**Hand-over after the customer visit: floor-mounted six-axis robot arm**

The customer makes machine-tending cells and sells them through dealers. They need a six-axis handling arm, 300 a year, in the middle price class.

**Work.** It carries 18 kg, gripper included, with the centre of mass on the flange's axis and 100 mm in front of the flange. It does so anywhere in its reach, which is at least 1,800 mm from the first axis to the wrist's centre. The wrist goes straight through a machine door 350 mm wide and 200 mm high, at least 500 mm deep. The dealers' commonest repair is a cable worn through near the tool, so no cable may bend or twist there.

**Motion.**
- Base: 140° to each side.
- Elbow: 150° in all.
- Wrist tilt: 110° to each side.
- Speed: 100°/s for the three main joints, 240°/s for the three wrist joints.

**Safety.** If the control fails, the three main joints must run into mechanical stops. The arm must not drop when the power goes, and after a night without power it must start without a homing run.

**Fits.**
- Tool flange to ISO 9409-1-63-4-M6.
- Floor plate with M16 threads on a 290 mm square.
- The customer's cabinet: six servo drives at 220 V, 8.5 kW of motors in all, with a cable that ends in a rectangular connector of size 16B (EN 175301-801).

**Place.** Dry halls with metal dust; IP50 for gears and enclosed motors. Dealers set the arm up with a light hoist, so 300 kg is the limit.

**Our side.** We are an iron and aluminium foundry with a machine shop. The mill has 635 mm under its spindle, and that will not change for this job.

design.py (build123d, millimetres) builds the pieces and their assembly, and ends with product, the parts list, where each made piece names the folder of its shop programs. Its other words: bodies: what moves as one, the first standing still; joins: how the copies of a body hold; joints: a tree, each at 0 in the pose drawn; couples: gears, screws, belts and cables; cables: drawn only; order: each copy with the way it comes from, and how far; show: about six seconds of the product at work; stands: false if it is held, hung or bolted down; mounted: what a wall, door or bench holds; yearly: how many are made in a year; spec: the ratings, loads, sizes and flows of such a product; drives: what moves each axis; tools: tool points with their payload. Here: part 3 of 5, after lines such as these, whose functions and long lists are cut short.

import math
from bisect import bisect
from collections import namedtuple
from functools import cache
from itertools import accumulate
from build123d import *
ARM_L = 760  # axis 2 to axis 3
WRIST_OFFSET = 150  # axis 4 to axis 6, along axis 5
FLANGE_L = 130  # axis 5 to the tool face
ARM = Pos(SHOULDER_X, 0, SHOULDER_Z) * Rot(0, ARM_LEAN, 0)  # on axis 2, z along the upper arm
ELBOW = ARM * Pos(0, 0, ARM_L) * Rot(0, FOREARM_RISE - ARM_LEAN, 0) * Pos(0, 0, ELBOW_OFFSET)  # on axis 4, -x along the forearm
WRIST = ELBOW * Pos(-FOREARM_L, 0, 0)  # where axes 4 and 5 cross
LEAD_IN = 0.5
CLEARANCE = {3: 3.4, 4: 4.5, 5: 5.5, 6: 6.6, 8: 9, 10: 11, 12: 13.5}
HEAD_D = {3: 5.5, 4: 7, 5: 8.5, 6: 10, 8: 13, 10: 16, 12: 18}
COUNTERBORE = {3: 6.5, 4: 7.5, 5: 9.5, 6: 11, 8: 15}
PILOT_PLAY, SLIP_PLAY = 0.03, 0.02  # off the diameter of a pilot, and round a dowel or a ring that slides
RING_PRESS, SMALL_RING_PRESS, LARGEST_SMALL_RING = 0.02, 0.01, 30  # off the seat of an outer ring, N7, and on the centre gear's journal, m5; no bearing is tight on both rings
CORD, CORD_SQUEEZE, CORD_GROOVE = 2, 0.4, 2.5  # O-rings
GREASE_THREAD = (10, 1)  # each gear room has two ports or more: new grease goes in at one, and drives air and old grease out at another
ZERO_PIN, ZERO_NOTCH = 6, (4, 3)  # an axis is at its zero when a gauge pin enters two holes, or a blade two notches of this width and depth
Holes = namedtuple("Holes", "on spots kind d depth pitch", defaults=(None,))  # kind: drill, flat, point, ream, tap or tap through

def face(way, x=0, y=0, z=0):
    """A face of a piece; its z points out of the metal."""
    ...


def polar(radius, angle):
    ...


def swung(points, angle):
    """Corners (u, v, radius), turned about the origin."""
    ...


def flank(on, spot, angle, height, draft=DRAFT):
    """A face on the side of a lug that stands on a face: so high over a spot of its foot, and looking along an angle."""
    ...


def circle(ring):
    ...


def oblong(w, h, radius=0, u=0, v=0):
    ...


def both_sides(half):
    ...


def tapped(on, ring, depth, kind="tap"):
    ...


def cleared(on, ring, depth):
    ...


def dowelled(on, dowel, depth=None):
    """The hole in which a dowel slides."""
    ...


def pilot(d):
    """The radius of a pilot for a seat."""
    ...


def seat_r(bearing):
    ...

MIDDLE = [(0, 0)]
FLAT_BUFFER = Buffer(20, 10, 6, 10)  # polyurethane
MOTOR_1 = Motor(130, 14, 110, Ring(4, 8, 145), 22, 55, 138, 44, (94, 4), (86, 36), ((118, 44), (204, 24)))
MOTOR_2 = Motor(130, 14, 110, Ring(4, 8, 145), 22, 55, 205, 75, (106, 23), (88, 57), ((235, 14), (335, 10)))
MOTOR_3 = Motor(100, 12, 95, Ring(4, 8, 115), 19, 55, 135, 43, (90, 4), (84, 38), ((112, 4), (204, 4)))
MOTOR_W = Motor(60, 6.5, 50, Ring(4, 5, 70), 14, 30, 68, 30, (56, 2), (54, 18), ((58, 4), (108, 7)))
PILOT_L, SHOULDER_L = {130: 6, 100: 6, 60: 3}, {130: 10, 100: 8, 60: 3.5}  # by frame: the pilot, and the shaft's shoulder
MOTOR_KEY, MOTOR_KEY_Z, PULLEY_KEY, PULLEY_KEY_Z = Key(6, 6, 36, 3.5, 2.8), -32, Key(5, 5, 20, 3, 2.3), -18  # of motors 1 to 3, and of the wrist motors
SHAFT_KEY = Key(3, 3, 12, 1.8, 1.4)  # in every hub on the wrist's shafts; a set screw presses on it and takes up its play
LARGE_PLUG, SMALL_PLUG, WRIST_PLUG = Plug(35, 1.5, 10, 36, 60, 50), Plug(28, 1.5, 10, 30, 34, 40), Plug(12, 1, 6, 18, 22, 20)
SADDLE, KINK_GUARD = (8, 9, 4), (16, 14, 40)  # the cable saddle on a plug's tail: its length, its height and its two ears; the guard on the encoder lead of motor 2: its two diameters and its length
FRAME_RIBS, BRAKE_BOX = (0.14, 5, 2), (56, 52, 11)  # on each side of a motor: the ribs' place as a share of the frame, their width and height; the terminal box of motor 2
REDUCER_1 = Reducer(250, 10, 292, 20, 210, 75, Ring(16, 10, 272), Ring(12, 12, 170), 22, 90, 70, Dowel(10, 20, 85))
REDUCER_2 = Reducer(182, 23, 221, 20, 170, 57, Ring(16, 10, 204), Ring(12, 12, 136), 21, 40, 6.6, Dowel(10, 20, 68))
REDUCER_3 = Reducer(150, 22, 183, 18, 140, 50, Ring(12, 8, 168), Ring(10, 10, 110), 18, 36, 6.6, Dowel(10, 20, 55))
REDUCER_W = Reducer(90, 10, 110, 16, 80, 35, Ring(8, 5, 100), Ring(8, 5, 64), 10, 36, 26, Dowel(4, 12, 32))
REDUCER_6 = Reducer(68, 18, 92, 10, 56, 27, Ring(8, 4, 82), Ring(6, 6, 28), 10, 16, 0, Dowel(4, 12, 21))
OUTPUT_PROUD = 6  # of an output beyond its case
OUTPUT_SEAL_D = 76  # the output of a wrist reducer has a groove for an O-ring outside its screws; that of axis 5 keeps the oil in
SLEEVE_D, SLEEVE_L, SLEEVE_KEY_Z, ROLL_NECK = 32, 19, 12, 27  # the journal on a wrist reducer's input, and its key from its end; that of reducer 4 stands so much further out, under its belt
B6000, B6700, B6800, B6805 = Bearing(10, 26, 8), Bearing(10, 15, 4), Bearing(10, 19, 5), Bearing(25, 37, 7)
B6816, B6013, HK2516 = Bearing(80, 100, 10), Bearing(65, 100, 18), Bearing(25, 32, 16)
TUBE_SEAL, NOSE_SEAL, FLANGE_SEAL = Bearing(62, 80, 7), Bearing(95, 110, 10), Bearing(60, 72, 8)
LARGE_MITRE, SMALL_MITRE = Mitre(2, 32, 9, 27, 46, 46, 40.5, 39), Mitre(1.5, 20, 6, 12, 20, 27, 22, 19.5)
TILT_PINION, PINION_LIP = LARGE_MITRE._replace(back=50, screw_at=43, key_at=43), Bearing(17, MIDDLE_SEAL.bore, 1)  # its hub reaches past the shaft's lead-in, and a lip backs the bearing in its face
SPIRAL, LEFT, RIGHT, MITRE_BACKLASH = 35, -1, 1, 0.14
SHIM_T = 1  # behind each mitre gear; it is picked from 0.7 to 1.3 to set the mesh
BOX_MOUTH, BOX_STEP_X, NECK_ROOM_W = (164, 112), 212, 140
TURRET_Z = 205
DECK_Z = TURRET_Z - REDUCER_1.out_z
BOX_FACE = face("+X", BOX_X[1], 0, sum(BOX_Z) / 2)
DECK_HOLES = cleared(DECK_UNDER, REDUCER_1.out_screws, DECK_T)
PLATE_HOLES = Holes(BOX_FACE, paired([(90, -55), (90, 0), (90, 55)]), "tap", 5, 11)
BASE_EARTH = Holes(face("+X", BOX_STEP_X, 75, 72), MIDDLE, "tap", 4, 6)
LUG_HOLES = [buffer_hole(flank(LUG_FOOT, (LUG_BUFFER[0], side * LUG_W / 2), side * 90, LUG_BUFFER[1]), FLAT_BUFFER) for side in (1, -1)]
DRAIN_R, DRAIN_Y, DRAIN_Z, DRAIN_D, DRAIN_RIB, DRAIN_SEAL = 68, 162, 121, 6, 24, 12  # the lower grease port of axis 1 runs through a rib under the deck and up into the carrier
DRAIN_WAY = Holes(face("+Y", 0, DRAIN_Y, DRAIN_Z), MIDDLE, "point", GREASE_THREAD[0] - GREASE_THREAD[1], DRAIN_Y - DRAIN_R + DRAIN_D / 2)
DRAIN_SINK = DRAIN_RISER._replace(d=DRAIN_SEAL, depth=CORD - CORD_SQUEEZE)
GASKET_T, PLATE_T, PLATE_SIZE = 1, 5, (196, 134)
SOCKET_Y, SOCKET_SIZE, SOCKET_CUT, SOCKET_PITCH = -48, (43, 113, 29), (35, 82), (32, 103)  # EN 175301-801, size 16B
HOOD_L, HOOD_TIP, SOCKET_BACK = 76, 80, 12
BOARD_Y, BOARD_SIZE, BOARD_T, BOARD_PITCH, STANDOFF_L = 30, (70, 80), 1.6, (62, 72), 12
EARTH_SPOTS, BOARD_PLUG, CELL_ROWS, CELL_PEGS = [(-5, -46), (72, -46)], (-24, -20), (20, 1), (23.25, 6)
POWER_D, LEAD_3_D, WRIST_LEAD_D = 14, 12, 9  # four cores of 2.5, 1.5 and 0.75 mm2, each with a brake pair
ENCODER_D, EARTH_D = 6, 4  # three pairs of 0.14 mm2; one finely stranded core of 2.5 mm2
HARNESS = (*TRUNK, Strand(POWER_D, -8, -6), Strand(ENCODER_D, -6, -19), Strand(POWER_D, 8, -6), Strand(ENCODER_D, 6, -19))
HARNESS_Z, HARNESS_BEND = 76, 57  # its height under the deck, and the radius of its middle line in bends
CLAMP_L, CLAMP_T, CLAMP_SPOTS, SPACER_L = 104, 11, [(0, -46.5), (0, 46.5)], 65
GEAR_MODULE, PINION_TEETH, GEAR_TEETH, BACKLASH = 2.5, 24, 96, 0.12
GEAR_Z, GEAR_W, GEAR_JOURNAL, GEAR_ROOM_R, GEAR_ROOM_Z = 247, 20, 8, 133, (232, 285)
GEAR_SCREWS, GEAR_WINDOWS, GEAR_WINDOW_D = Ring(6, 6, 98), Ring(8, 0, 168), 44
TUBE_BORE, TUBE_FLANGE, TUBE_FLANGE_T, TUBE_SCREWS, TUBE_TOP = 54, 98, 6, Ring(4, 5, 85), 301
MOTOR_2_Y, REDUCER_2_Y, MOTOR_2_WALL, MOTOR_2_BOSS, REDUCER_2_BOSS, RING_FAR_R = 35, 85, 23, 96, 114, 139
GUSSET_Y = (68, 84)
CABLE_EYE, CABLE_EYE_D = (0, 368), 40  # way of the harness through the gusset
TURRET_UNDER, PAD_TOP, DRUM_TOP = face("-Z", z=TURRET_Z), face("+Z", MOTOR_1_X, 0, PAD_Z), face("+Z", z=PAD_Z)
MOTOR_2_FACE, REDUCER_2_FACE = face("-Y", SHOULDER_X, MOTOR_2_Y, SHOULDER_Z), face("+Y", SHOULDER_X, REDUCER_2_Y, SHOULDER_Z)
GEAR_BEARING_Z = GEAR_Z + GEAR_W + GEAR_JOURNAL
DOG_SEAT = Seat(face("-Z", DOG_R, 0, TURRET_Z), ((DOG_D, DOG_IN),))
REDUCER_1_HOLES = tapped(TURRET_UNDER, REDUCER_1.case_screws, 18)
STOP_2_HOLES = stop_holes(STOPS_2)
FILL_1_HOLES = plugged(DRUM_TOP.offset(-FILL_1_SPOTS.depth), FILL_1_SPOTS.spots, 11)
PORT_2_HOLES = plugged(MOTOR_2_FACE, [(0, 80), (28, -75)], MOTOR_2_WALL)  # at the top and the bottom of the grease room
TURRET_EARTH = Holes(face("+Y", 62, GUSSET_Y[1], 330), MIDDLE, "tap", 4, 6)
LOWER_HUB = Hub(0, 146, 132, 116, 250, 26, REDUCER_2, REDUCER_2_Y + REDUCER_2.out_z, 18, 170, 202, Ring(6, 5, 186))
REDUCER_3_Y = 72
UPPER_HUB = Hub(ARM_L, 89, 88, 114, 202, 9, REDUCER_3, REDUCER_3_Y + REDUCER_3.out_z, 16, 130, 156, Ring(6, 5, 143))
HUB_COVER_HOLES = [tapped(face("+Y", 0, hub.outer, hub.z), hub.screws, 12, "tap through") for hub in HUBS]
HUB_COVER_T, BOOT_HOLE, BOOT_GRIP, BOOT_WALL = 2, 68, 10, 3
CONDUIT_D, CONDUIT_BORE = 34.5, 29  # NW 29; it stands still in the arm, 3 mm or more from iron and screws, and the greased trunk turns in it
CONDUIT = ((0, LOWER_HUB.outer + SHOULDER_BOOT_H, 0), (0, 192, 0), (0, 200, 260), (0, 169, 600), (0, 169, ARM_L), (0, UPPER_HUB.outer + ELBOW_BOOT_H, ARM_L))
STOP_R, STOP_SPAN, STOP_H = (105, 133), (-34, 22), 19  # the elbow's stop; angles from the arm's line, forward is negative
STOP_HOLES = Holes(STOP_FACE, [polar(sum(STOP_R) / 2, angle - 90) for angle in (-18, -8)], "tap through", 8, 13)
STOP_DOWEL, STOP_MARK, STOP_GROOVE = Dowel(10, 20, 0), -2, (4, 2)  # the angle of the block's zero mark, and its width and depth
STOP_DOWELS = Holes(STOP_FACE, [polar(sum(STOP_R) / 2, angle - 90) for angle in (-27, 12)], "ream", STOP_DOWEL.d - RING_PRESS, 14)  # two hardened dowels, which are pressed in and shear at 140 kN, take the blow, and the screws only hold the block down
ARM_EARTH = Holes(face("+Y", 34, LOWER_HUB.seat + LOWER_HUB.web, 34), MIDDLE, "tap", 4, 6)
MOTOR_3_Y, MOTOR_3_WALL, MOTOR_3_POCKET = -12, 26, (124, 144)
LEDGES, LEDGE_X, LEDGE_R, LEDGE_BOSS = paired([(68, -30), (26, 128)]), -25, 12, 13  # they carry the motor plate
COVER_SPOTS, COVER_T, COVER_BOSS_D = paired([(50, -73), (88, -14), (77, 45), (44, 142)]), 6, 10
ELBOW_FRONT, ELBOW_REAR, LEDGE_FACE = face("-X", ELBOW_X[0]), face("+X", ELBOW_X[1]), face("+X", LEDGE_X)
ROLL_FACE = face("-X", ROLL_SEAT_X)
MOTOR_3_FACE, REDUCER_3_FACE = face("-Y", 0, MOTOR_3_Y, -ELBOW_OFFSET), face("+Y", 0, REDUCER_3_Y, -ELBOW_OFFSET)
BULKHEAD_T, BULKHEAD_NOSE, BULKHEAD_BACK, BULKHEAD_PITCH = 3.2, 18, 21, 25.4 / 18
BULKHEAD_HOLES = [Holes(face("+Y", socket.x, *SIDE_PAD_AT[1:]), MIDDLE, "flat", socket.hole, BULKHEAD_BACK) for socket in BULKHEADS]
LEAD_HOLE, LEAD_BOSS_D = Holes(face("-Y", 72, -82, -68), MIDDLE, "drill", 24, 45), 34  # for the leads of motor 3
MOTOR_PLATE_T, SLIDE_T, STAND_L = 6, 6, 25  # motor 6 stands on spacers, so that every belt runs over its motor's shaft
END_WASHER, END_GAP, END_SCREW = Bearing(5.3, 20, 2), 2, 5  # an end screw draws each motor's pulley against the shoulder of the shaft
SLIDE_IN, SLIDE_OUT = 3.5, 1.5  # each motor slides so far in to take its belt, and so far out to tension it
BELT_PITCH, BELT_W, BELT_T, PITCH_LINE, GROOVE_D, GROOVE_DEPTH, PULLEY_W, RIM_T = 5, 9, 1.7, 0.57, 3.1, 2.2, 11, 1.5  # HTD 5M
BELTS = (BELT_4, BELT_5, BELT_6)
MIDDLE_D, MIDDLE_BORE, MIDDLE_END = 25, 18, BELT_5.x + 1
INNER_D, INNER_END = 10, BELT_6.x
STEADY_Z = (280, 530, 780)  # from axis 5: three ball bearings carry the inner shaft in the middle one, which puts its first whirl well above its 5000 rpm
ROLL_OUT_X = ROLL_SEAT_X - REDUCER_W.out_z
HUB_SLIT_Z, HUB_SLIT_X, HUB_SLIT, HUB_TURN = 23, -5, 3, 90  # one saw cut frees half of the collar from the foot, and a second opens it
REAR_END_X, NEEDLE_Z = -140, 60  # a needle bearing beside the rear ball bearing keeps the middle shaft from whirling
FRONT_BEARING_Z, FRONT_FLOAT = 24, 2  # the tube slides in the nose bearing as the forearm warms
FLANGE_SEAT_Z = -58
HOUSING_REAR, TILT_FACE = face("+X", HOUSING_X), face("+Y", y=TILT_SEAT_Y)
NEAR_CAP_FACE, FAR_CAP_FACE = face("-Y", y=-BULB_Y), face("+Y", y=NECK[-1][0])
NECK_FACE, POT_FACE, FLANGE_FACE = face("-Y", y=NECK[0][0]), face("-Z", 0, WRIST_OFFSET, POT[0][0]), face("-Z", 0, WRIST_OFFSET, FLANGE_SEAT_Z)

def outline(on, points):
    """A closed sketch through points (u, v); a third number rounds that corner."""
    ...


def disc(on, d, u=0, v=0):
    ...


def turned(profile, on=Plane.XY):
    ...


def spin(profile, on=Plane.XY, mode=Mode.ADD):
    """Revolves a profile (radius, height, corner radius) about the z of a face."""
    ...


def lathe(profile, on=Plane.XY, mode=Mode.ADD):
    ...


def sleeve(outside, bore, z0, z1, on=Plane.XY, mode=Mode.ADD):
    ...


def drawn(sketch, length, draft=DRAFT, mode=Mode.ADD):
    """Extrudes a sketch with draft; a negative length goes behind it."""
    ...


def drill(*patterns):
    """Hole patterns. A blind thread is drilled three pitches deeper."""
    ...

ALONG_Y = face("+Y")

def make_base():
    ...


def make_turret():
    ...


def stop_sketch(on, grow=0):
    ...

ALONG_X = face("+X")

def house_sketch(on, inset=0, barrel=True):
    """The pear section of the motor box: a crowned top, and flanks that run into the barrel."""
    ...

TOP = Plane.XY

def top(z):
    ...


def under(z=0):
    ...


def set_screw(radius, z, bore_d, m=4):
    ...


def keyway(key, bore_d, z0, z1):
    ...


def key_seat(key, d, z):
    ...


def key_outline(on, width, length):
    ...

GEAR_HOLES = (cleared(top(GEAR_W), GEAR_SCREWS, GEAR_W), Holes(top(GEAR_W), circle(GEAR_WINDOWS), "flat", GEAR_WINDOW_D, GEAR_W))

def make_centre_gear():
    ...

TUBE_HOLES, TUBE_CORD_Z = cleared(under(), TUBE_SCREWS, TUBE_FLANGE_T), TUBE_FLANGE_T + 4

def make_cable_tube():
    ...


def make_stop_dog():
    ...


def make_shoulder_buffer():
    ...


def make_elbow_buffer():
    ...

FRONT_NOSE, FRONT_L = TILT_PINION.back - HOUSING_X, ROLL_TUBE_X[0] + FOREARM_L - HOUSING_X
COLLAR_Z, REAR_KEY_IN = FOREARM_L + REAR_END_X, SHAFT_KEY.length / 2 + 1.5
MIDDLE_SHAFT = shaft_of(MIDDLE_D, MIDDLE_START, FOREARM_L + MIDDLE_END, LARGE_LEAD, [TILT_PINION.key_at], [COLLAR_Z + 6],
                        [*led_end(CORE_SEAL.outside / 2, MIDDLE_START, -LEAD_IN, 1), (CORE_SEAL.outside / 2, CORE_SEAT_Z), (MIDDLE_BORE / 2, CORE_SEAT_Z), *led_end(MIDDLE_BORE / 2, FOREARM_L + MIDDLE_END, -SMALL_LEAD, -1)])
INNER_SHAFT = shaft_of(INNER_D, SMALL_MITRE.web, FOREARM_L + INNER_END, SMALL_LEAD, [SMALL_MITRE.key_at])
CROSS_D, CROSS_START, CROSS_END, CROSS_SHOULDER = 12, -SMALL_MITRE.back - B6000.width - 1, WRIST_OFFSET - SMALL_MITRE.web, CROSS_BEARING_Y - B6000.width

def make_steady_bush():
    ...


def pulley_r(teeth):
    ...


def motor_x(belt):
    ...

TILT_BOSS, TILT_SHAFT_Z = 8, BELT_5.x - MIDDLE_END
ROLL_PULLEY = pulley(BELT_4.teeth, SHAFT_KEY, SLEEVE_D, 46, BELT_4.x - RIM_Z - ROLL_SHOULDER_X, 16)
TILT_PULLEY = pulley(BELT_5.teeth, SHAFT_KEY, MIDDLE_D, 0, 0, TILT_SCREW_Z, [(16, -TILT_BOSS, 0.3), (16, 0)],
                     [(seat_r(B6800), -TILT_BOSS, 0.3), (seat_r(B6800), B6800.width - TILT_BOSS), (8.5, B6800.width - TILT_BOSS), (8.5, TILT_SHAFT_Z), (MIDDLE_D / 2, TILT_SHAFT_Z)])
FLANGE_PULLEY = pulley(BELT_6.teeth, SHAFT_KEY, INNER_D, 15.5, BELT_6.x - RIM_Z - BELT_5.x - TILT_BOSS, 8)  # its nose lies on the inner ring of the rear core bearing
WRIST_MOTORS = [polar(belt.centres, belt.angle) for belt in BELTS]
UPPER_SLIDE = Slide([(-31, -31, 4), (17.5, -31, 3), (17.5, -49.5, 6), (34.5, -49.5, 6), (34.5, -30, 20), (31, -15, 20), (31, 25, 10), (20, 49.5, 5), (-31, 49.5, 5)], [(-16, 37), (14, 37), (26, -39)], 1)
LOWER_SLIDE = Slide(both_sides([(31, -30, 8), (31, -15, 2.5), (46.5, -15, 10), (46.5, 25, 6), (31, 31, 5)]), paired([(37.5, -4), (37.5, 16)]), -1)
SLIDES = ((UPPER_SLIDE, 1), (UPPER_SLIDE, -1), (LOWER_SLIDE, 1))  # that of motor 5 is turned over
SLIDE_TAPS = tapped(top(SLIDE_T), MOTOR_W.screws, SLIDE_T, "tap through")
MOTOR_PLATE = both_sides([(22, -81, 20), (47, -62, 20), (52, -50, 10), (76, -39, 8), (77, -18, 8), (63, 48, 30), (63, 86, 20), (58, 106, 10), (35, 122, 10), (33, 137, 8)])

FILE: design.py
MOTOR_PLATE_WINDOW = both_sides([(22, -71, 18), (26, -8, 20), (57, 48, 20), (57, 89, 24)])  # the motors' pulleys and the belts pass through it
SLIDE_SPOTS = [[(y + side * u, z + v) for u, v in slide.screws] for (y, z), (slide, side) in zip(WRIST_MOTORS, SLIDES)]
UPPER_TAPS, LOWER_TAPS = (Holes(top(MOTOR_PLATE_T), spots, "tap through", 5, MOTOR_PLATE_T) for spots in (SLIDE_SPOTS[0] + SLIDE_SPOTS[1], SLIDE_SPOTS[2]))
MOTOR_PLATE_HOLES = (Holes(top(MOTOR_PLATE_T), LEDGES, "drill", CLEARANCE[6], MOTOR_PLATE_T), UPPER_TAPS, LOWER_TAPS)


def make_motor_plate():
    with BuildPart() as plate:
        extrude(outline(TOP, MOTOR_PLATE), MOTOR_PLATE_T)
        extrude(outline(TOP, MOTOR_PLATE_WINDOW), MOTOR_PLATE_T, mode=Mode.SUBTRACT)
        drill(*MOTOR_PLATE_HOLES)
    return plate.part


def motor_slide(slide):
    with BuildPart() as part:
        extrude(outline(TOP, slide.outline), SLIDE_T)
        for u, v in slide.screws:
            slot = key_outline(face("+Z", u, v + slide.way * (SLIDE_IN - SLIDE_OUT) / 2), CLEARANCE[5], CLEARANCE[5] + SLIDE_IN + SLIDE_OUT)
            extrude(slot, SLIDE_T, dir=(0, 0, 1), mode=Mode.SUBTRACT)
        drill(Holes(top(SLIDE_T), MIDDLE, "drill", MOTOR_W.pilot + 0.3, SLIDE_T), SLIDE_TAPS)
    return part.part


def make_upper_motor_slide():
    return motor_slide(UPPER_SLIDE)


def make_lower_motor_slide():
    return motor_slide(LOWER_SLIDE)


def sheet(sketch, thickness, *holes, window=None):
    """A flat piece with round holes: (diameter, spots)."""
    with BuildPart() as part:
        extrude(sketch, thickness, dir=(0, 0, 1))
        if window:
            extrude(window, thickness, dir=(0, 0, 1), mode=Mode.SUBTRACT)
        drill(*(Holes(top(thickness), spots, "drill", d, thickness) for d, spots in holes))
    return part.part


def make_rear_cover():
    return sheet(house_sketch(TOP), COVER_T, (CLEARANCE[4], COVER_SPOTS))


def make_rear_gasket():
    return sheet(house_sketch(TOP), GASKET_T, (CLEARANCE[4], COVER_SPOTS), window=house_sketch(TOP, 15))


def hub_cover(hub):
    return sheet(disc(TOP, hub.cover), HUB_COVER_T, (CLEARANCE[5], circle(hub.screws)), (BOOT_HOLE, MIDDLE))


def make_shoulder_cover():
    return hub_cover(LOWER_HUB)


def make_elbow_cover():
    return hub_cover(UPPER_HUB)


SOCKET_SPOTS = [(SOCKET_Y + u, v) for u, v, _ in oblong(*SOCKET_PITCH)]
BOARD_SPOTS = [(u, v) for u, v, _ in oblong(*BOARD_PITCH)]
STANDOFF_SPOTS = [(BOARD_Y + u, v) for u, v in BOARD_SPOTS]
CONNECTOR_TAPS = Holes(top(PLATE_T), SOCKET_SPOTS + EARTH_SPOTS + [(SOCKET_Y + u, v) for u, v in CLAMP_SPOTS], "tap through", 4, PLATE_T)
STANDOFF_HOLES = Holes(top(PLATE_T), STANDOFF_SPOTS, "drill", 4.2, PLATE_T)


def make_connector_plate():
    return sheet(outline(TOP, oblong(*PLATE_SIZE, 6)), PLATE_T, (CLEARANCE[5], PLATE_HOLES.spots), (CONNECTOR_TAPS.d, CONNECTOR_TAPS.spots), (STANDOFF_HOLES.d, STANDOFF_SPOTS), window=outline(TOP, oblong(*SOCKET_CUT, 2, SOCKET_Y)))


def make_connector_gasket():
    return sheet(outline(TOP, oblong(*PLATE_SIZE, 6)), GASKET_T, (CLEARANCE[5], PLATE_HOLES.spots), window=outline(TOP, oblong(*BOX_MOUTH, 10)))


def make_battery_board():
    return sheet(outline(TOP, oblong(*BOARD_SIZE)), BOARD_T, (3.2, BOARD_SPOTS), (2.6, [(side * CELL_PEGS[0], row - side * CELL_PEGS[1]) for row in CELL_ROWS for side in (1, -1)]))


STOP_SINK = 9
STOP_BLOCK_HOLES = (Holes(top(STOP_H), STOP_HOLES.spots, "drill", CLEARANCE[8], STOP_H), Holes(top(STOP_H), STOP_HOLES.spots, "flat", COUNTERBORE[8], STOP_SINK))
STOP_BLOCK_DOWELS = dowelled(under(), STOP_DOWEL)._replace(spots=[(u, -v) for u, v in STOP_DOWELS.spots])
STOP_ZERO = Holes(flank(TOP, polar(STOP_R[1], STOP_MARK - 90), STOP_MARK - 90, STOP_H / 2, 0), MIDDLE, "ream", ZERO_PIN, STOP_R[1] - STOP_R[0] + 1)


def make_elbow_stop():
    with BuildPart() as stop:
        extrude(stop_sketch(TOP), STOP_H, dir=(0, 0, 1))
        extrude(outline(top(STOP_H), swung(oblong(2 * STOP_R[1], STOP_GROOVE[0], 0, STOP_R[1]), STOP_MARK - 90)), -STOP_GROOVE[1], mode=Mode.SUBTRACT)
        drill(*STOP_BLOCK_HOLES, STOP_BLOCK_DOWELS, STOP_ZERO)
    return stop.part


# ================================================================ bought: screws, bearings, seals
def hexagon(on, across_flats):
    return outline(on, [polar(across_flats / math.sqrt(3), 60 * k) for k in range(6)])


KEY_SIZE = {3: 2.5, 4: 3, 5: 4, 6: 5, 8: 6, 10: 8, 12: 10}


@cache
def make_screw(m, length):
    """ISO 4762"""
    with BuildPart() as screw:
        lathe([(0, -length), (m / 2, -length, min(0.12 * m, 0.6)), (m / 2, 0), (HEAD_D[m] / 2, 0), (HEAD_D[m] / 2, m, m / 12), (0, m)])
        extrude(hexagon(top(m), KEY_SIZE[m]), -0.55 * m, mode=Mode.SUBTRACT)
    return screw.part


@cache
def make_set_screw(length):
    """ISO 4026 M4, standing on its tip"""
    with BuildPart() as screw:
        lathe([(0, -length), (2, -length, 0.48), (2, 0), (0, 0)])
        extrude(hexagon(TOP, 2), -2.3, mode=Mode.SUBTRACT)
    return screw.part


@cache
def make_screw_plug(d, length, head_d, head_t):
    """DIN 908"""
    with BuildPart() as plug:
        lathe([(0, -length), (d / 2, -length, 0.6), (d / 2, 0), (head_d / 2, 0), (head_d / 2, head_t, head_t / 3), (0, head_t)])
        extrude(hexagon(top(head_t), d / 2), -5, mode=Mode.SUBTRACT)
    return plug.part


def make_pipe_plug(d, length):
    """DIN 906; its taper is left off"""
    with BuildPart() as plug:
        lathe([(0, -length), (d / 2, -length, 0.6), (d / 2, 0), (0, 0)])
        extrude(hexagon(TOP, d / 2), -4, mode=Mode.SUBTRACT)
    return plug.part


@cache
def make_dowel(d, length):
    """ISO 2338 m6"""
    r = (d + SMALL_RING_PRESS) / 2
    with BuildPart() as dowel:
        lathe([(0, 0), (r, 0, d / 10), (r, length, d / 10), (0, length)])
    return dowel.part


DIAMOND_PLAY, DIAMOND_ANGLE = 0.01, 60  # off the head of a diamond pin, g6, and the angle between its flats


@cache
def make_diamond_pin(d, length):
    """Its round half, m6, is pressed in. The head bears on two lands and is relieved along x, toward the pilot, so it only clocks the link"""
    r, head, middle, land, neck = (d + SMALL_RING_PRESS) / 2, (d - DIAMOND_PLAY) / 2, length / 2, d / 5, d / 10
    slope = math.tan(math.radians(DIAMOND_ANGLE / 2))
    tip = math.sqrt(head**2 - (land / 2) ** 2) + land / 2 / slope
    with BuildPart() as pin:
        lathe([(0, 0), (r, 0, d / 10), (r, middle), (r - neck / 2, middle), (r - neck / 2, middle + neck), (head, middle + neck), (head, length, d / 10), (0, length)])
        for side in (1, -1):
            extrude(outline(top(middle), [(0, tip), (side * tip * slope, 0), (0, -tip), (side * d, -tip), (side * d, tip)]), middle, dir=(0, 0, 1), mode=Mode.SUBTRACT)
    return pin.part


@cache
def make_buffer(buffer):
    with BuildPart() as part:
        lathe([(0, -buffer.stud), (buffer.m / 2, -buffer.stud, 0.6), (buffer.m / 2, 0), (buffer.d / 2, 0), (buffer.d / 2, buffer.high, 1.5), (0, buffer.high)])
    return part.part


@cache
def make_ring(outside, bore_d, thickness):
    with BuildPart() as ring:
        sleeve(outside, bore_d, 0, thickness)
    return ring.part


RING_EDGE = 0.3


def ball_track(bearing, play=0):
    """The deep groove in which the balls hold the two rings together; it is drawn square"""
    race, floor, half = race_d(bearing) / 2 + play, (2 * race_d(bearing) + bearing.bore) / 6 + play, bearing.width / 5 - play
    return [(r, bearing.width / 2 + side * half) for r, side in ((race, -1), (floor, -1), (floor, 1), (race, 1))]


def race_d(bearing):
    return bearing.bore + 0.32 * (bearing.outside - bearing.bore)


@cache
def make_inner_ring(bearing):
    with BuildPart() as ring:
        lathe([(bearing.bore / 2, 0, RING_EDGE), (race_d(bearing) / 2, 0), *ball_track(bearing), (race_d(bearing) / 2, bearing.width), (bearing.bore / 2, bearing.width, RING_EDGE)])
    return ring.part


@cache
def make_outer_ring(bearing, under_size=0):
    """With its balls and shields, which stand back from the faces."""
    race, rim, r, w = race_d(bearing) / 2 + 0.03, (bearing.outside + bearing.bore - race_d(bearing)) / 2, (bearing.outside - under_size) / 2, bearing.width
    with BuildPart() as ring:
        lathe([(race, 0.3), (rim, 0.3), (rim, 0), (r, 0, RING_EDGE), (r, w, RING_EDGE), (rim, w), (rim, w - 0.3), (race, w - 0.3), *ball_track(bearing, 0.03)[::-1]])
    return ring.part


def make_needle_bearing(bearing):
    """A drawn cup with its needles and seals; the hard shaft is its inner race."""
    bore_r, r = (bearing.bore + PILOT_PLAY) / 2, bearing.outside / 2
    with BuildPart() as cup:
        lathe([(bore_r, 0, RING_EDGE), (r, 0, 0.8), (r, bearing.width, 0.8), (bore_r, bearing.width, RING_EDGE)])
    return cup.part


@cache
def make_lip_seal(seal):
    """DIN 3760; its lip is drawn into the shaft that it presses on, and its rubber rim into the seat."""
    lip, r, w = seal.bore / 2 - 0.2, seal.outside / 2 + 0.1, seal.width
    wall = min(1.8, 0.3 * (r - lip))
    with BuildPart() as ring:
        lathe([(lip + 1, 0), (r, 0, LEAD_IN), (r, w, LEAD_IN), (r - wall, w), (r - wall, wall), (lip + wall + 0.6, wall), (lip + wall + 0.4, w - 1), (lip + 0.8, w - 1), (lip, w - 2.5)])
    return ring.part


@cache
def make_o_ring(outside):
    with BuildPart() as ring:
        Torus((outside - CORD) / 2, CORD / 2)
    return ring.part


def cord_groove(d, z):
    sleeve(d + 2, d - 2 * (CORD - CORD_SQUEEZE), z - CORD_GROOVE / 2, z + CORD_GROOVE / 2, mode=Mode.SUBTRACT)


@cache
def make_key(key):
    """DIN 6885 A"""
    with BuildPart() as part:
        extrude(key_outline(face("+X"), key.w, key.length), key.h, dir=(1, 0, 0))
    return part.part


def grommet_rim(hole, wall):
    return [(hole / 2 + 2.5, -2), (hole / 2 + 2.5, 0), (hole / 2, 0), (hole / 2, wall), (hole / 2 + 2.5, wall), (hole / 2 + 2.5, wall + 3, 1.5)]


def make_grommet():
    """It guides the trunk, and lets it turn."""
    wall = GUSSET_Y[1] - GUSSET_Y[0]
    with BuildPart() as grommet:
        spin([(CONDUIT_BORE / 2, -2, 1), *grommet_rim(CABLE_EYE_D, wall), (CONDUIT_BORE / 2, wall + 3, 1)])
    return grommet.part


def make_cable_boot(height, *earth):
    """The conduit bends in its wide end; its neck is drawn into the conduit that it grips."""
    r, wide, neck, rim = CONDUIT_D / 2 - 0.2, BOOT_HOLE / 2 - BOOT_WALL, height - BOOT_GRIP, HUB_COVER_T + 3
    with BuildPart() as boot:
        spin([(wide, -2), *grommet_rim(BOOT_HOLE, HUB_COVER_T), (BOOT_HOLE / 2, rim), (r + BOOT_WALL, neck + BOOT_WALL), (r + BOOT_WALL, height, 1), (r, height), (r, neck), (wide, rim - BOOT_WALL)])
        if earth:
            drill(Holes(top(height), earth, "drill", EARTH_D, height + 2))
    return boot.part


def make_conduit():
    """Its corrugations are left off"""
    with BuildPart() as conduit:
        with BuildLine() as way:
            FilletPolyline(*CONDUIT, radius=HARNESS_BEND)
        mouth = face("-Y", *CONDUIT[0])
        sweep(disc(mouth, CONDUIT_D), way.line)
        sweep(disc(mouth, CONDUIT_BORE), way.line, mode=Mode.SUBTRACT)
    return conduit.part


def make_cable_clamp(width, spots, relief=0):
    """A split frame with an elastic jaw for each cable of the harness; relief clears the end of the cable tube."""
    with BuildPart() as clamp:
        extrude(outline(TOP, oblong(width, CLAMP_L, 10)), CLAMP_T)
        drill(Holes(top(CLAMP_T), CLAMP_SPOTS, "drill", CLEARANCE[4], CLAMP_T), *(Holes(top(CLAMP_T), [spot], "drill", strand.d, CLAMP_T) for strand, spot in zip(HARNESS, spots)))
        if relief:
            sleeve(relief, 0, 0, 2, mode=Mode.SUBTRACT)
    return clamp.part


@cache
def make_earth_lug():
    with BuildPart() as lug:
        sleeve(8, 4.3, 0, 1)
        extrude(outline(TOP, oblong(11, 4, 0, -8.5)), 1)
        sleeve(5, 3, 8, 14, face("-X", z=2.5))
    return lug.part


MOTOR_3_LEADS = ((LEAD_3_D, -4), (ENCODER_D, 7))  # diameter, and place in the bush


def make_lead_bush():
    with BuildPart() as bush:
        spin([(0, -10), (LEAD_HOLE.d / 2 + 0.2, -10), (LEAD_HOLE.d / 2 + 0.2, 0), (LEAD_BOSS_D / 2 - 2, 0), (LEAD_BOSS_D / 2 - 2, 6, 3), (0, 6)])
        drill(*(Holes(top(6), [(aside, 0)], "drill", d, 16) for d, aside in MOTOR_3_LEADS))
    return bush.part


# ================================================================ bought: servo motors; z = 0 is the flange, the shaft points to -z, the sockets to +x
ROTOR_GAP = 0.3


def motor_frame(motor, z0, z1):
    """The square housing, its corners relieved for the flange screws, with two ribs along each side; the sides of motor 2 are plain."""
    (share, rib_w, rib_h), side = FRAME_RIBS, motor.frame / 2 - 1
    half, rib, relief = side - rib_h, share * motor.frame, motor.screws.pcd / math.sqrt(8) - HEAD_D[motor.screws.m] / 2 - 1.5
    ribs = [(half, rib - rib_w / 2), (side, rib - rib_w / 2 + 1), (side, rib + rib_w / 2 - 1), (half, rib + rib_w / 2)] * (motor is not MOTOR_2)
    corner = ribs + [(half, relief - 4), (half - 2, relief - 1), (relief + 2, relief - 1)]
    corner += [(v, u) for u, v in corner[::-1]]
    extrude(outline(top(z0), [spot for angle in range(0, 360, 90) for spot in swung(corner, angle)]), z1 - z0)


def plug_of(motor):
    return {MOTOR_3: SMALL_PLUG, MOTOR_W: WRIST_PLUG}.get(motor, LARGE_PLUG)


def socket_faces(motor):
    """The power and brake socket on the frame, and the encoder socket on the cap."""
    (power_z, power_h), (encoder_z, encoder_h) = motor.sockets
    return face("+X", motor.frame / 2 + power_h, 0, power_z), face("+X", motor.cap[0] / 2 + encoder_h, 0, encoder_z)


def motor_socket(motor, on, height):
    plug = plug_of(motor)
    extrude(outline(on, oblong(plug.thread + 7, plug.thread + 3, 2)), -height - 8)
    sleeve(plug.thread, 0, 0, plug.grip, on)


@cache
def make_stator(motor):
    with BuildPart() as stator:
        extrude(outline(TOP, oblong(motor.frame, motor.frame, motor.frame / 14)), motor.flange)
        motor_frame(motor, motor.flange, motor.stator_l)
        lathe([(0, -PILOT_L[motor.frame]), (pilot(motor.pilot), -PILOT_L[motor.frame], LEAD_IN), (pilot(motor.pilot), 0), (0, 0)])
        if motor is not MOTOR_W:
            cord_groove(motor.pilot, -3)
        if motor.sockets[0][0] < motor.stator_l:
            motor_socket(motor, socket_faces(motor)[0], motor.sockets[0][1])
        drill(cleared(top(motor.flange), motor.screws, motor.flange))
        add(rotor_blank(motor, ROTOR_GAP), mode=Mode.SUBTRACT)
    return stator.part


def rotor_blank(motor, gap=0):
    """Shaft, magnets, brake disc and encoder disc."""
    shaft, journal, drum = motor.shaft / 2, motor.shaft / 2 + 2 + gap / 10, 0.26 * motor.frame + gap
    brake, encoder = motor.stator_l + motor.brake_l / 2, motor.stator_l + motor.brake_l + motor.step[1] + motor.cap[1] / 2
    steps = ((shaft, -motor.shaft_l), (journal, -SHOULDER_L[motor.frame]), (drum, motor.flange + 8 - gap / 10), (journal, motor.stator_l - 10 + gap / 10), (0.3 * motor.frame + gap, brake - 2 - gap),
             (journal, brake + 2 + gap), (0.3 * motor.cap[0] + gap, encoder - 1 - gap), (0, encoder + 1 + gap))
    return turned([(0, -motor.shaft_l)] + [point for (r, z), (_, next_z) in zip(steps, steps[1:]) for point in ((r, z), (r, next_z))] + [steps[-1]])


def shaft_end_hole(motor):
    return Holes(under(-motor.shaft_l), MIDDLE, "tap", *((END_SCREW, 12) if motor is MOTOR_W else (6, 18)))


@cache
def make_rotor(motor):
    key, z = (PULLEY_KEY, PULLEY_KEY_Z) if motor is MOTOR_W else (MOTOR_KEY, MOTOR_KEY_Z)
    with BuildPart() as rotor:
        add(rotor_blank(motor))
        key_seat(key, motor.shaft, z)
        drill(shaft_end_hole(motor))
    return rotor.part


@cache
def make_brake(motor):
    with BuildPart() as brake:
        motor_frame(motor, motor.stator_l, motor.stator_l + motor.brake_l)
        if motor.sockets[0][0] > motor.stator_l:
            motor_socket(motor, socket_faces(motor)[0], motor.sockets[0][1])
            sleeve(17, 0, -4, 52, face("+X", motor.frame / 2, 16, motor.stator_l + motor.brake_l - 12))
            drawn(outline(face("-X", 4 - motor.frame / 2, 0, motor.stator_l + motor.brake_l / 2), oblong(*BRAKE_BOX[:2], 5)), BRAKE_BOX[2] + 4, 6)
        add(rotor_blank(motor, ROTOR_GAP), mode=Mode.SUBTRACT)
    return brake.part


@cache
def make_encoder(motor):
    start = motor.stator_l + motor.brake_l
    step, end = start + motor.step[1], start + motor.step[1] + motor.cap[1]
    with BuildPart() as encoder:
        spin([(0, start), (motor.step[0] / 2, start), (motor.step[0] / 2, step), (motor.cap[0] / 2, step), (motor.cap[0] / 2, end, 2), (0, end)])
        motor_socket(motor, socket_faces(motor)[1], motor.sockets[1][1])
        add(rotor_blank(motor, ROTOR_GAP), mode=Mode.SUBTRACT)
    return encoder.part

@cache
def make_elbow_plug(plug, guard=None):
    """MIL-DTL-5015 style; its tail points to +x."""
    r, bend, nut, back = plug.d / 2 - 1, plug.d * 0.6, plug.grip + plug.d / 6, plug.d * 0.4
    tail = face("+X", plug.tail, 0, plug.stem)
    with BuildPart() as part:
        with BuildLine(Plane.XZ) as way:
            FilletPolyline((0, plug.grip + 1), (0, plug.stem), (plug.tail - back / 2, plug.stem), radius=bend)
        sweep(disc(top(plug.grip + 1), 2 * r), way.line)
        lathe([(0, 0.5), (plug.d / 2 + 1.5, 0.5), (plug.d / 2 + 1.5, nut, 1), (0, nut)])
        lathe([(0, -back), (r + 1.5, -back, 1), (r + 1.5, -back / 3, 1), (r - 2, -back / 3), (r - 2, 0), (0, 0)], tail)
        if plug is not WRIST_PLUG:
            extrude(outline(tail, oblong(plug.d + 2 * SADDLE[2], SADDLE[1], 3)), -SADDLE[0])
        if guard:
            spin([(0, 0), (guard[0] / 2, 0), (guard[1] / 2, guard[2], 2), (0, guard[2])], tail)
        sleeve(plug.thread, 0, 0, plug.grip, mode=Mode.SUBTRACT)
    return part.part


# ================================================================ bought: reducers; z = 0 is the seat of the case
def carrier_blank(reducer, gap=0):
    """The output carrier, with the rib on which the main bearing runs."""
    r, rib, start = pilot(reducer.out) + gap, reducer.out / 2 + 2.5 + gap, -reducer.spigot_l / 2 - gap
    return turned([(0, start), (r - 8, start), (r - 8, 2 - gap), (r, 2 - gap), (r, reducer.flange_t / 2 - gap), (rib, reducer.flange_t / 2 - gap), (rib, reducer.flange_t + gap), (r, reducer.flange_t + gap), (r, reducer.out_z - LEAD_IN), (r - LEAD_IN, reducer.out_z), (0, reducer.out_z)])


UNIT_GAP = 0.04
INPUT_Z = {REDUCER_1: TURRET_Z - GEAR_Z, REDUCER_2: MOTOR_2_Y - REDUCER_2_Y + SHOULDER_L[MOTOR_2.frame], REDUCER_3: MOTOR_3_Y - REDUCER_3_Y + SHOULDER_L[MOTOR_3.frame],
           REDUCER_W: -REDUCER_W.spigot_l - 1, REDUCER_6: FLANGE_SEAT_Z + SMALL_MITRE.back}
INPUT_END = {REDUCER_1: 40, REDUCER_2: 42, REDUCER_3: 36, REDUCER_W: 28, REDUCER_6: 8}


def input_blank(reducer, gap=0):
    r, z0, z1 = reducer.input / 2 + gap, INPUT_Z[reducer], INPUT_END[reducer] + gap
    collar = [] if reducer in (REDUCER_2, REDUCER_3) else [(r, -gap), (r + 7, -gap), (r + 7, 6 + gap), (r, 6 + gap)]
    return turned([(0, z0), (r, z0), *collar, (r, z1), (0, z1)])


@cache
def make_reducer_case(reducer):
    r, end = pilot(reducer.spigot), reducer.out_z - OUTPUT_PROUD
    with BuildPart() as case:
        lathe([(0, -reducer.spigot_l), (r, -reducer.spigot_l, 1), (r, 0), (reducer.flange / 2, 0, LEAD_IN), (reducer.flange / 2, reducer.flange_t, LEAD_IN), (r, reducer.flange_t), (r, end, LEAD_IN), (0, end)])
        cord_groove(reducer.spigot, -5)
        add([carrier_blank(reducer, UNIT_GAP), input_blank(reducer, UNIT_GAP)], mode=Mode.SUBTRACT)
        drill(cleared(TOP.offset(reducer.flange_t), reducer.case_screws, reducer.flange_t))
    return case.part


def output_holes(reducer):
    return [tapped(top(reducer.out_z), reducer.out_screws, reducer.out_depth)] + [tapped(top(reducer.out_z), TUBE_SCREWS, 12)] * (reducer is REDUCER_1)


@cache
def make_reducer_output(reducer):
    with BuildPart() as output:
        add(carrier_blank(reducer))
        add(input_blank(reducer, UNIT_GAP), mode=Mode.SUBTRACT)
        if reducer.bore:
            sleeve(max(reducer.bore, 27), 0, 0, reducer.out_z, mode=Mode.SUBTRACT)
        drill(*output_holes(reducer), dowelled(top(reducer.out_z), reducer.dowel))
        if reducer is REDUCER_W:
            sleeve(OUTPUT_SEAL_D - CORD + CORD_GROOVE, OUTPUT_SEAL_D - CORD - CORD_GROOVE, reducer.out_z - CORD + CORD_SQUEEZE, reducer.out_z, mode=Mode.SUBTRACT)
        if reducer is REDUCER_1:
            drill(Holes(top(reducer.out_z), [(0, -DRAIN_R)], "flat", DRAIN_D, reducer.out_z))
    return output.part


GEAR_SEAT_HOLES = tapped(under(INPUT_Z[REDUCER_1]), GEAR_SCREWS, 12)


@cache
def make_reducer_input(reducer, neck=0):
    z0, z1, motor = INPUT_Z[reducer], INPUT_END[reducer], {REDUCER_2: MOTOR_2, REDUCER_3: MOTOR_3}.get(reducer)
    with BuildPart() as part:
        add(input_blank(reducer))
        if reducer is REDUCER_1:
            lathe([(0, z0 - 4), (pilot(80), z0 - 4, LEAD_IN), (pilot(80), z0), (56, z0), (56, z0 + 17), (0, z0 + 17)])
            drill(GEAR_SEAT_HOLES)
        if reducer is REDUCER_6:
            sleeve(INNER_D, 0, FLANGE_SEAT_Z + SMALL_MITRE.web, z0)
            key_seat(SHAFT_KEY, INNER_D, FLANGE_SEAT_Z + SMALL_MITRE.key_at)
        if reducer is REDUCER_W:
            shoulder, z0 = z0 - neck, z0 - neck - SLEEVE_L
            lathe([(0, z0), (SLEEVE_D / 2, z0, 0.3), (SLEEVE_D / 2, shoulder), (reducer.input / 2, shoulder), (reducer.input / 2, 0), (0, 0)])
            key_seat(SHAFT_KEY, SLEEVE_D, z0 + SLEEVE_KEY_Z)
        if motor:
            sleeve(motor.shaft, 0, z0, z0 + 49, mode=Mode.SUBTRACT)
            keyway(MOTOR_KEY, motor.shaft, z0, z0 + 46)
        if reducer.bore:
            sleeve(reducer.bore, 0, z0 - 4, z1, mode=Mode.SUBTRACT)
    return part.part


# ================================================================ bought: mitre gears, belts, connectors
def mitre_gap(gear, hand):
    """One gap between the teeth, on +x at mid face: the involute of the back cone, drawn toward the apex along the spiral."""
    cone = gear.module * gear.teeth / math.sqrt(2)
    base = cone * math.cos(math.radians(20))
    roll = lambda r: math.tan(a := math.acos(min(base / r, 1))) - a

    def point(rise, side, share):
        r = cone + rise * gear.module
        turn = math.sqrt(2) * side * ((math.pi * gear.module + MITRE_BACKLASH) / 4 / cone + roll(r) - roll(cone))
        ray = Vector(r / math.sqrt(2) * math.cos(turn), r / math.sqrt(2) * math.sin(turn), (2 * cone - r) / math.sqrt(2))
        return ray * (share * cone * math.sqrt(2) / (ray.X + ray.Z))

    ends = []
    for share in (1 - (k * (gear.width + 4) / 3 - 2) / cone for k in range(4)):
        left, right = ([point(rise, side, share) for rise in (-1.25, 0, 1.15)] for side in (1, -1))
        twist = hand * math.degrees(math.sqrt(2) * math.tan(math.radians(SPIRAL)) * math.log(share / (1 - gear.width / 2 / cone)))
        ends.append(Rot(0, 0, twist) * Wire([Edge.make_three_point_arc(*left), Edge.make_line(left[2], right[2]), Edge.make_three_point_arc(*right[::-1]), Edge.make_line(right[0], left[0])]))
    return Solid.make_loft(ends)


def mitre_screw(gear, hub, bore_d):
    return set_screw(hub / 2, gear.screw_at, bore_d)


@cache
def make_mitre_gear(gear, hand, bore_d, bearing=None):
    """The apex is the origin; bored and keywayed to order, with a seat for a bearing in its face if one is given."""
    pitch, toe, rise = gear.module * gear.teeth / 2, 1 - gear.width * math.sqrt(2) / (gear.module * gear.teeth), gear.module / math.sqrt(2)
    front = (2 * pitch * toe - gear.web, gear.web)
    back = (pitch - 2.2 * rise, pitch + 2.2 * rise)
    with BuildPart() as part:
        spin([(0, gear.web), front, ((pitch + rise) * toe, (pitch - rise) * toe), (pitch + rise, pitch - rise), back, (gear.hub / 2, back[1]), (gear.hub / 2, gear.back - SHIM_T), (0, gear.back - SHIM_T)])
        gap = mitre_gap(gear, hand)
        add([Rot(0, 0, 360 * k / gear.teeth) * gap for k in range(gear.teeth)], mode=Mode.SUBTRACT)
        start = gear.web + (bearing.width + PINION_LIP.width if bearing else -1)
        sleeve(bore_d, 0, start, gear.back, mode=Mode.SUBTRACT)
        keyway(SHAFT_KEY, bore_d, start, gear.back)
        if bearing:
            sleeve(PINION_LIP.bore, 0, gear.web, start, mode=Mode.SUBTRACT)
            sleeve(2 * seat_r(bearing), 0, gear.web, gear.web + bearing.width, mode=Mode.SUBTRACT)
        drill(mitre_screw(gear, gear.hub, bore_d))
    return part.part


@cache
def make_belt(teeth, centres):
    """It lies on the tips of two equal pulleys, one at the origin; its teeth are left off"""
    r = pulley_r(teeth)
    on = Plane((centres / 2, 0, (PULLEY_W - BELT_W) / 2), x_dir=(0, 1, 0), z_dir=(0, 0, 1))
    with BuildPart() as belt:
        extrude(key_outline(on, 2 * (r + BELT_T), centres + 2 * (r + BELT_T)), BELT_W, dir=(0, 0, 1))
        extrude(key_outline(on, 2 * r, centres + 2 * r), BELT_W, dir=(0, 0, 1), mode=Mode.SUBTRACT)
    return belt.part


def make_socket():
    """Bulkhead housing with its insert."""
    w, h, high = SOCKET_SIZE
    with BuildPart() as socket:
        extrude(outline(TOP, oblong(w, h, 4)), 4)
        extrude(outline(TOP, oblong(w, h - 19, 4)), high)
        extrude(outline(top(-SOCKET_BACK), oblong(SOCKET_CUT[0] - 3, SOCKET_CUT[1] - 4, 2)), high + 2 * SOCKET_BACK)
        drill(Holes(top(4), [(u - SOCKET_Y, v) for u, v in SOCKET_SPOTS], "drill", CLEARANCE[4], 4))
    return socket.part


def make_hood():
    w, h, _ = SOCKET_SIZE
    with BuildPart() as hood:
        loft([outline(TOP, oblong(w, h - 19, 4)), outline(top(22), oblong(w, h - 19, 4)), outline(top(HOOD_L), oblong(w - 2, HOOD_TIP, 6))], ruled=True)
        extrude(outline(TOP, oblong(SOCKET_CUT[0] - 2.8, SOCKET_CUT[1] - 3.8, 2)), 13, mode=Mode.SUBTRACT)
    return hood.part


def make_latch():
    """The stirrup at one end of the socket."""
    w, h, high = SOCKET_SIZE
    end = (h - 19) / 2
    with BuildPart() as latch:
        extrude(outline(face("+X", -w / 2 - 2), [(10, 10, 3), (end - 10, 8, 3), (end + 8, high + 4, 2), (end + 8, high + 16, 2), (end - 12, high + 12, 4), (12, high + 22, 3), (6, high + 12, 3), (end - 24, high - 4, 3)]), w + 4)
        extrude(outline(TOP, oblong(w, 2 * end + 8)), high + 30, mode=Mode.SUBTRACT)
    return latch.part


def make_bulkhead_socket(socket):
    """It comes with its four leads, potted in its back."""
    with BuildPart() as part:
        extrude(outline(TOP, oblong(socket.flange, socket.flange, 5)), BULKHEAD_T)
        lathe([(0, -BULKHEAD_BACK), (socket.hole / 2 - 0.4, -BULKHEAD_BACK, 1), (socket.hole / 2 - 0.4, 0), (0, 0)])
        lathe([(0, BULKHEAD_T), (socket.thread / 2, BULKHEAD_T), (socket.thread / 2, BULKHEAD_T + BULKHEAD_NOSE, 1), (0, BULKHEAD_T + BULKHEAD_NOSE)])
        drill(Holes(top(BULKHEAD_T), [(u, v) for u, v, _ in oblong(socket.pitch, socket.pitch)], "drill", CLEARANCE[3], BULKHEAD_T))
    return part.part


COUPLING_Z = BULKHEAD_T + 6  # a plug's coupling nut stands so far off the pad


def make_straight_plug(socket):
    """Coupling nut, shell and cable clamp; z = 0 is the pad."""
    r, shell, clamp = socket.d / 2, COUPLING_Z + 22, socket.length - 24
    with BuildPart() as plug:
        lathe([(0, COUPLING_Z), (r, COUPLING_Z, 1), (r, shell, 1), (r - 4, shell), (r - 4, clamp), (r - 2, clamp, 1), (r - 2, clamp + 14, 1), (r - 10, clamp + 14), (r - 10, socket.length, 1), (0, socket.length)])
        sleeve(socket.thread, 0, COUPLING_Z, BULKHEAD_T + BULKHEAD_NOSE, mode=Mode.SUBTRACT)
    return plug.part


# ================================================================ places
FLOOR, FLIP = Location(), Rot(180, 0, 0)
PLUG_1_TURN, LOCK_WASHER_T, SLIDE_WASHER_T = -125, 0.5, 1


def at(frame, on, lift=0, turn_by=0):
    return frame * on.location * Pos(0, 0, lift) * Rot(0, 0, turn_by)


def screws(frame, holes, length, lift=0, m=None):
    """A screw in each hole of a pattern, its head lift above the pattern's face."""
    return [at(frame, holes.on, lift) * Pos(*spot) * make_screw(m or holes.d, length) for spot in holes.spots]


def grub(place, hole, length, tip=SHAFT_KEY.h - SHAFT_KEY.seat):
    """The set screw of a hub; its tip stands so far over the bore, on the key."""
    return at(place, hole.on, length - hole.depth + tip) * make_set_screw(length)


def keyed(place, key, d, z):
    return place * Pos(d / 2 - key.seat, 0, z) * make_key(key)


def pinned(place, dowel, spot=None, make=make_dowel):
    """A dowel that stands half out of a face."""
    return place * Pos(*spot or (dowel.r, 0), -dowel.length / 2) * make(dowel.d, dowel.length)


def bearing_at(place, z):
    return place * Pos(0, 0, z)


REDUCER_1_AT, REDUCER_2_AT, REDUCER_3_AT = at(FLOOR, TURRET_UNDER), at(FLOOR, REDUCER_2_FACE), at(ELBOW, REDUCER_3_FACE)
REDUCER_4_AT, REDUCER_5_AT, REDUCER_6_AT = at(ELBOW, ROLL_FACE), at(WRIST, TILT_FACE), at(WRIST, FLANGE_FACE)
MOTOR_1_AT, MOTOR_2_AT, MOTOR_3_AT = at(FLOOR, PAD_TOP, 0, -90), at(FLOOR, MOTOR_2_FACE, 0, -90), at(ELBOW, MOTOR_3_FACE, 0, -90)
ROTOR_1_AT, ROTOR_2_AT, ROTOR_3_AT = at(FLOOR, PAD_TOP, 0, 180 / PINION_TEETH), at(FLOOR, MOTOR_2_FACE), at(ELBOW, MOTOR_3_FACE)
ROTORS_AT = [at(ELBOW, face("+X", motor_x(belt), *spot)) for belt, spot in zip(BELTS, WRIST_MOTORS)]
SLIDES_AT = [place * (Pos(0, 0, -SLIDE_T) if side > 0 else Rot(0, 180, 0)) for place, (_, side) in zip(ROTORS_AT, SLIDES)]
MOTORS_AT = [place * Rot(0, 0, 90) for place in ROTORS_AT]
WRIST_PLUGS_AT = [at(place, on, 0, turn_by) for place, turns in zip(MOTORS_AT, ((65, 115), (110, 50), (195, 195))) for on, turn_by in zip(socket_faces(MOTOR_W), turns)]
END_WASHERS_AT = [place * Pos(0, 0, -MOTOR_W.shaft_l - END_GAP) * FLIP for place in ROTORS_AT]
PLUGS_1_AT, PLUGS_2_AT, PLUGS_3_AT = ([at(place, on, 0, turn_by) for on in socket_faces(motor)] for place, motor, turn_by in ((MOTOR_1_AT, MOTOR_1, PLUG_1_TURN), (MOTOR_2_AT, MOTOR_2, 0), (MOTOR_3_AT, MOTOR_3, 0)))
GEAR_AT, PLATE_AT = Pos(0, 0, GEAR_Z), at(FLOOR, BOX_FACE, GASKET_T)
OUTER_PLATE_AT = PLATE_AT * Pos(0, 0, PLATE_T)
SOCKET_AT, BOARD_AT = OUTER_PLATE_AT * Pos(SOCKET_Y, 0, 0), OUTER_PLATE_AT * Pos(BOARD_Y, 0, -STANDOFF_L) * FLIP
EARTHS_AT = [*(PLATE_AT * Pos(*spot) * FLIP for spot in EARTH_SPOTS), at(FLOOR, BASE_EARTH.on, 0, 90), at(ARM, ARM_EARTH.on, 0, -90), at(FLOOR, TURRET_EARTH.on)]
SPACERS_AT = [PLATE_AT * Pos(SOCKET_Y + u, v) * FLIP for u, v in CLAMP_SPOTS]
SHAFTS_AT, FRONT_END_AT, REAR_END_AT = at(WRIST, ALONG_X), at(WRIST, HOUSING_REAR), at(ELBOW, face("-X", REAR_END_X), 0, HUB_TURN)
ROLL_HUB_AT, COLLAR_AT = at(ELBOW, face("-X", ROLL_OUT_X), 0, HUB_TURN), at(WRIST, ALONG_X, COLLAR_Z)
TILT_GEAR_AT = at(WRIST, ALONG_Y, 0, 180 / LARGE_MITRE.teeth)
CROSS_AT = at(WRIST, ALONG_Y, 0, 90 + 180 / SMALL_MITRE.teeth)
SMALL_MITRES_AT = (SHAFTS_AT, CROSS_AT * FLIP, CROSS_AT * Pos(0, 0, WRIST_OFFSET) * FLIP, at(WRIST, face("-Z", y=WRIST_OFFSET)))
CAPS_AT = (at(WRIST, NEAR_CAP_FACE) * FLIP, at(WRIST, FAR_CAP_FACE) * FLIP)
NOSE_AT, TOOL_AT = at(WRIST, POT_FACE), at(WRIST, face("+Z", 0, WRIST_OFFSET, -FLANGE_L))
# Each belt runs between the front rim of one pulley and the rear rim of the other.
MOTOR_PULLEYS_AT = [at(ELBOW, face("+X", belt.x - PULLEY_W, *spot)) for belt, spot in zip(BELTS, WRIST_MOTORS)]
PULLEYS_AT = [at(ELBOW, face("-X", belt.x)) for belt in BELTS]
BELTS_AT = [at(ELBOW, face("+X", belt.x - PULLEY_W), 0, belt.angle) for belt in BELTS]
MOTOR_PLATE_AT, HUB_COVERS_AT = at(ELBOW, LEDGE_FACE), [at(ARM, holes.on) for holes in HUB_COVER_HOLES]
BULKHEADS_AT = [at(ELBOW, hole.on) for hole in BULKHEAD_HOLES]
WASHER_T = 3
TILT_SLEEVE_AT = REDUCER_5_AT * Rot(0, 0, 180 / LARGE_MITRE.teeth)
ROTORS = ((ROTOR_1_AT, MOTOR_1), (ROTOR_2_AT, MOTOR_2), (ROTOR_3_AT, MOTOR_3))
OUTPUTS_AT = (REDUCER_1_AT, at(ARM, face("+Y", y=REDUCER_2_Y)), at(ARM, face("+Y", 0, REDUCER_3_Y, ARM_L)), REDUCER_4_AT * Rot(0, 0, HUB_TURN), REDUCER_5_AT, REDUCER_6_AT)
OUTPUTS = tuple(zip(OUTPUTS_AT, (REDUCER_1, REDUCER_2, REDUCER_3, REDUCER_W, REDUCER_W, REDUCER_6)))
LARGE_MITRES = ((SHAFTS_AT, TILT_PINION, MIDDLE_D), (TILT_GEAR_AT, LARGE_MITRE, SLEEVE_D))
SHAFT_PULLEYS = tuple(zip(PULLEYS_AT, (ROLL_PULLEY, TILT_PULLEY, FLANGE_PULLEY)))
# The keys of the roll, tilt and flange pulleys, of the two large mitre gears and of the four small ones
SHAFT_KEYS = ((REDUCER_4_AT, SLEEVE_D, INPUT_Z[REDUCER_W] - ROLL_NECK - SLEEVE_L + SLEEVE_KEY_Z), (SHAFTS_AT, MIDDLE_D, MIDDLE_SHAFT.keys[1]), (SHAFTS_AT, INNER_D, INNER_SHAFT.keys[1]),
              *((place, d, gear.key_at) for place, gear, d in LARGE_MITRES), *((place, INNER_D, SMALL_MITRE.key_at) for place in SMALL_MITRES_AT))
B6700_AT = [bearing_at(SHAFTS_AT, z) for z in STEADY_Z]
B6800_AT = (bearing_at(SHAFTS_AT, LARGE_MITRE.web), bearing_at(PULLEYS_AT[1], -TILT_BOSS))
B6805_AT = (bearing_at(FRONT_END_AT, FRONT_NOSE), REAR_END_AT)
B6000_AT = (bearing_at(CROSS_AT, -SMALL_MITRE.back - B6000.width), bearing_at(CROSS_AT, CROSS_SHOULDER))
B6816_AT, B6013_AT = Pos(0, 0, GEAR_BEARING_Z), bearing_at(FRONT_END_AT, FRONT_BEARING_Z)

if __name__ == "__main__":
    wrist_case, wrist_output, shoulder_buffer, elbow_buffer = make_reducer_case(REDUCER_W), make_reducer_output(REDUCER_W), make_shoulder_buffer(), make_elbow_buffer()
    bush, latch, slide, standoff = make_steady_bush(), make_latch(), make_upper_motor_slide(), make_ring(STANDOFF_HOLES.d, 3, STANDOFF_L)
    grease_plug, oil_plug = make_screw_plug(GREASE_THREAD[0], 8, 14, 3), make_screw_plug(GREASE_THREAD[0], 8, 14, 3)
    assembly = Compound(children=[
        FLOOR * make_base(),  # Base-1
        *[at(FLOOR, holes.on) * make_buffer(FLAT_BUFFER) for holes in LUG_HOLES],  # Base buffer
        at(FLOOR, DRAIN_WAY.on, -3) * make_pipe_plug(GREASE_THREAD[0], 8),  # Pipe plug
        Pos(0, DRAIN_R, DECK_Z - DRAIN_SINK.depth / 2) * make_o_ring(DRAIN_SEAL),  # Drain O-ring-1
        at(FLOOR, BOX_FACE) * make_connector_gasket(),  # Connector gasket-1
        PLATE_AT * make_connector_plate(),  # Connector plate-1
        *screws(FLOOR, PLATE_HOLES, 12, GASKET_T + PLATE_T),  # Connector plate screw
        SOCKET_AT * make_socket(),  # Socket-1
        *[OUTER_PLATE_AT * Pos(*spot, 4) * make_screw(4, 8) for spot in SOCKET_SPOTS],  # Socket screw
        SOCKET_AT * Pos(0, 0, SOCKET_SIZE[2]) * make_hood(),  # Hood-1
        *[SOCKET_AT * Rot(0, 0, angle) * latch for angle in (0, 180)],  # Latch
        *[place * Pos(0, 0, LOCK_WASHER_T) * make_earth_lug() for place in EARTHS_AT],  # Earth lug
        *[place * Pos(0, 0, z) * make_ring(8, 4.3, LOCK_WASHER_T) for z in (0, 1 + LOCK_WASHER_T) for place in EARTHS_AT],  # Earth lock washer
        *[place * Pos(0, 0, 1 + 2 * LOCK_WASHER_T) * make_screw(4, 6) for place in EARTHS_AT],  # Earth screw
        *[place * make_ring(8, 4.3, SPACER_L) for place in SPACERS_AT],  # Spacer
        PLATE_AT * Pos(SOCKET_Y, 0, -SPACER_L - CLAMP_T) * make_cable_clamp(36, [(strand.right, HARNESS_Z - BOX_FACE.origin.Z + strand.up) for strand in HARNESS]),  # Base cable clamp-1
        *[place * Pos(0, 0, SPACER_L + CLAMP_T) * make_screw(4, 80) for place in SPACERS_AT],  # Base clamp screw
        *[OUTER_PLATE_AT * Pos(*spot) * FLIP * standoff for spot in STANDOFF_SPOTS],  # Standoff
        BOARD_AT * make_battery_board(),  # Battery board-1
        *[BOARD_AT * Pos(*spot, BOARD_T) * make_screw(3, 6) for spot in BOARD_SPOTS],  # Board screw

        REDUCER_1_AT * make_reducer_case(REDUCER_1),  # Reducer 1 case-1
        REDUCER_1_AT * make_reducer_output(REDUCER_1),  # Reducer 1 carrier-1
        REDUCER_1_AT * make_reducer_input(REDUCER_1),  # Reducer 1 input-1
        *[pinned(place * Pos(0, 0, reducer.out_z) * FLIP, reducer.dowel, make=make_diamond_pin) for place, reducer in OUTPUTS[:3]],  # Output dowel
        REDUCER_1_AT * Pos(0, 0, -5) * make_o_ring(REDUCER_1.spigot),  # Reducer 1 O-ring-1
        *screws(FLOOR, REDUCER_1_HOLES, 35, REDUCER_1.flange_t),  # Reducer 1 case screw
        *screws(FLOOR, DECK_HOLES, 35, m=REDUCER_1.out_screws.m),  # Deck screw
        Pos(0, 0, DECK_Z - TUBE_FLANGE_T) * make_cable_tube(),  # Cable tube-1
        Pos(0, 0, DECK_Z - TUBE_FLANGE_T + TUBE_CORD_Z) * make_o_ring(REDUCER_1.bore),  # Tube O-ring-1
        *screws(Pos(0, 0, DECK_Z - TUBE_FLANGE_T), TUBE_HOLES, 16, m=TUBE_SCREWS.m),  # Cable tube screw
        GEAR_AT * make_centre_gear(),  # Centre gear-1
        *screws(GEAR_AT, GEAR_HOLES[0], 30, m=GEAR_SCREWS.m),  # Centre gear screw
        B6816_AT * make_inner_ring(B6816),  # Gear bearing inner-1
        B6816_AT * make_outer_ring(B6816, SLIP_PLAY),  # Gear bearing outer-1
        FLOOR * make_turret(),  # Turret-1

        at(FLOOR, DRUM_TOP, -1) * FLIP * make_lip_seal(TUBE_SEAL),  # Tube seal-1
        at(FLOOR, DOG_SEAT.on) * make_stop_dog(),  # Stop dog-1
        *[at(FLOOR, holes.on) * shoulder_buffer for holes in STOP_2_HOLES],  # Shoulder buffer
        *[at(FLOOR, holes.on) * Pos(*spot) * grease_plug for holes in (FILL_1_HOLES, PORT_2_HOLES) for spot in holes.spots],  # Grease plug
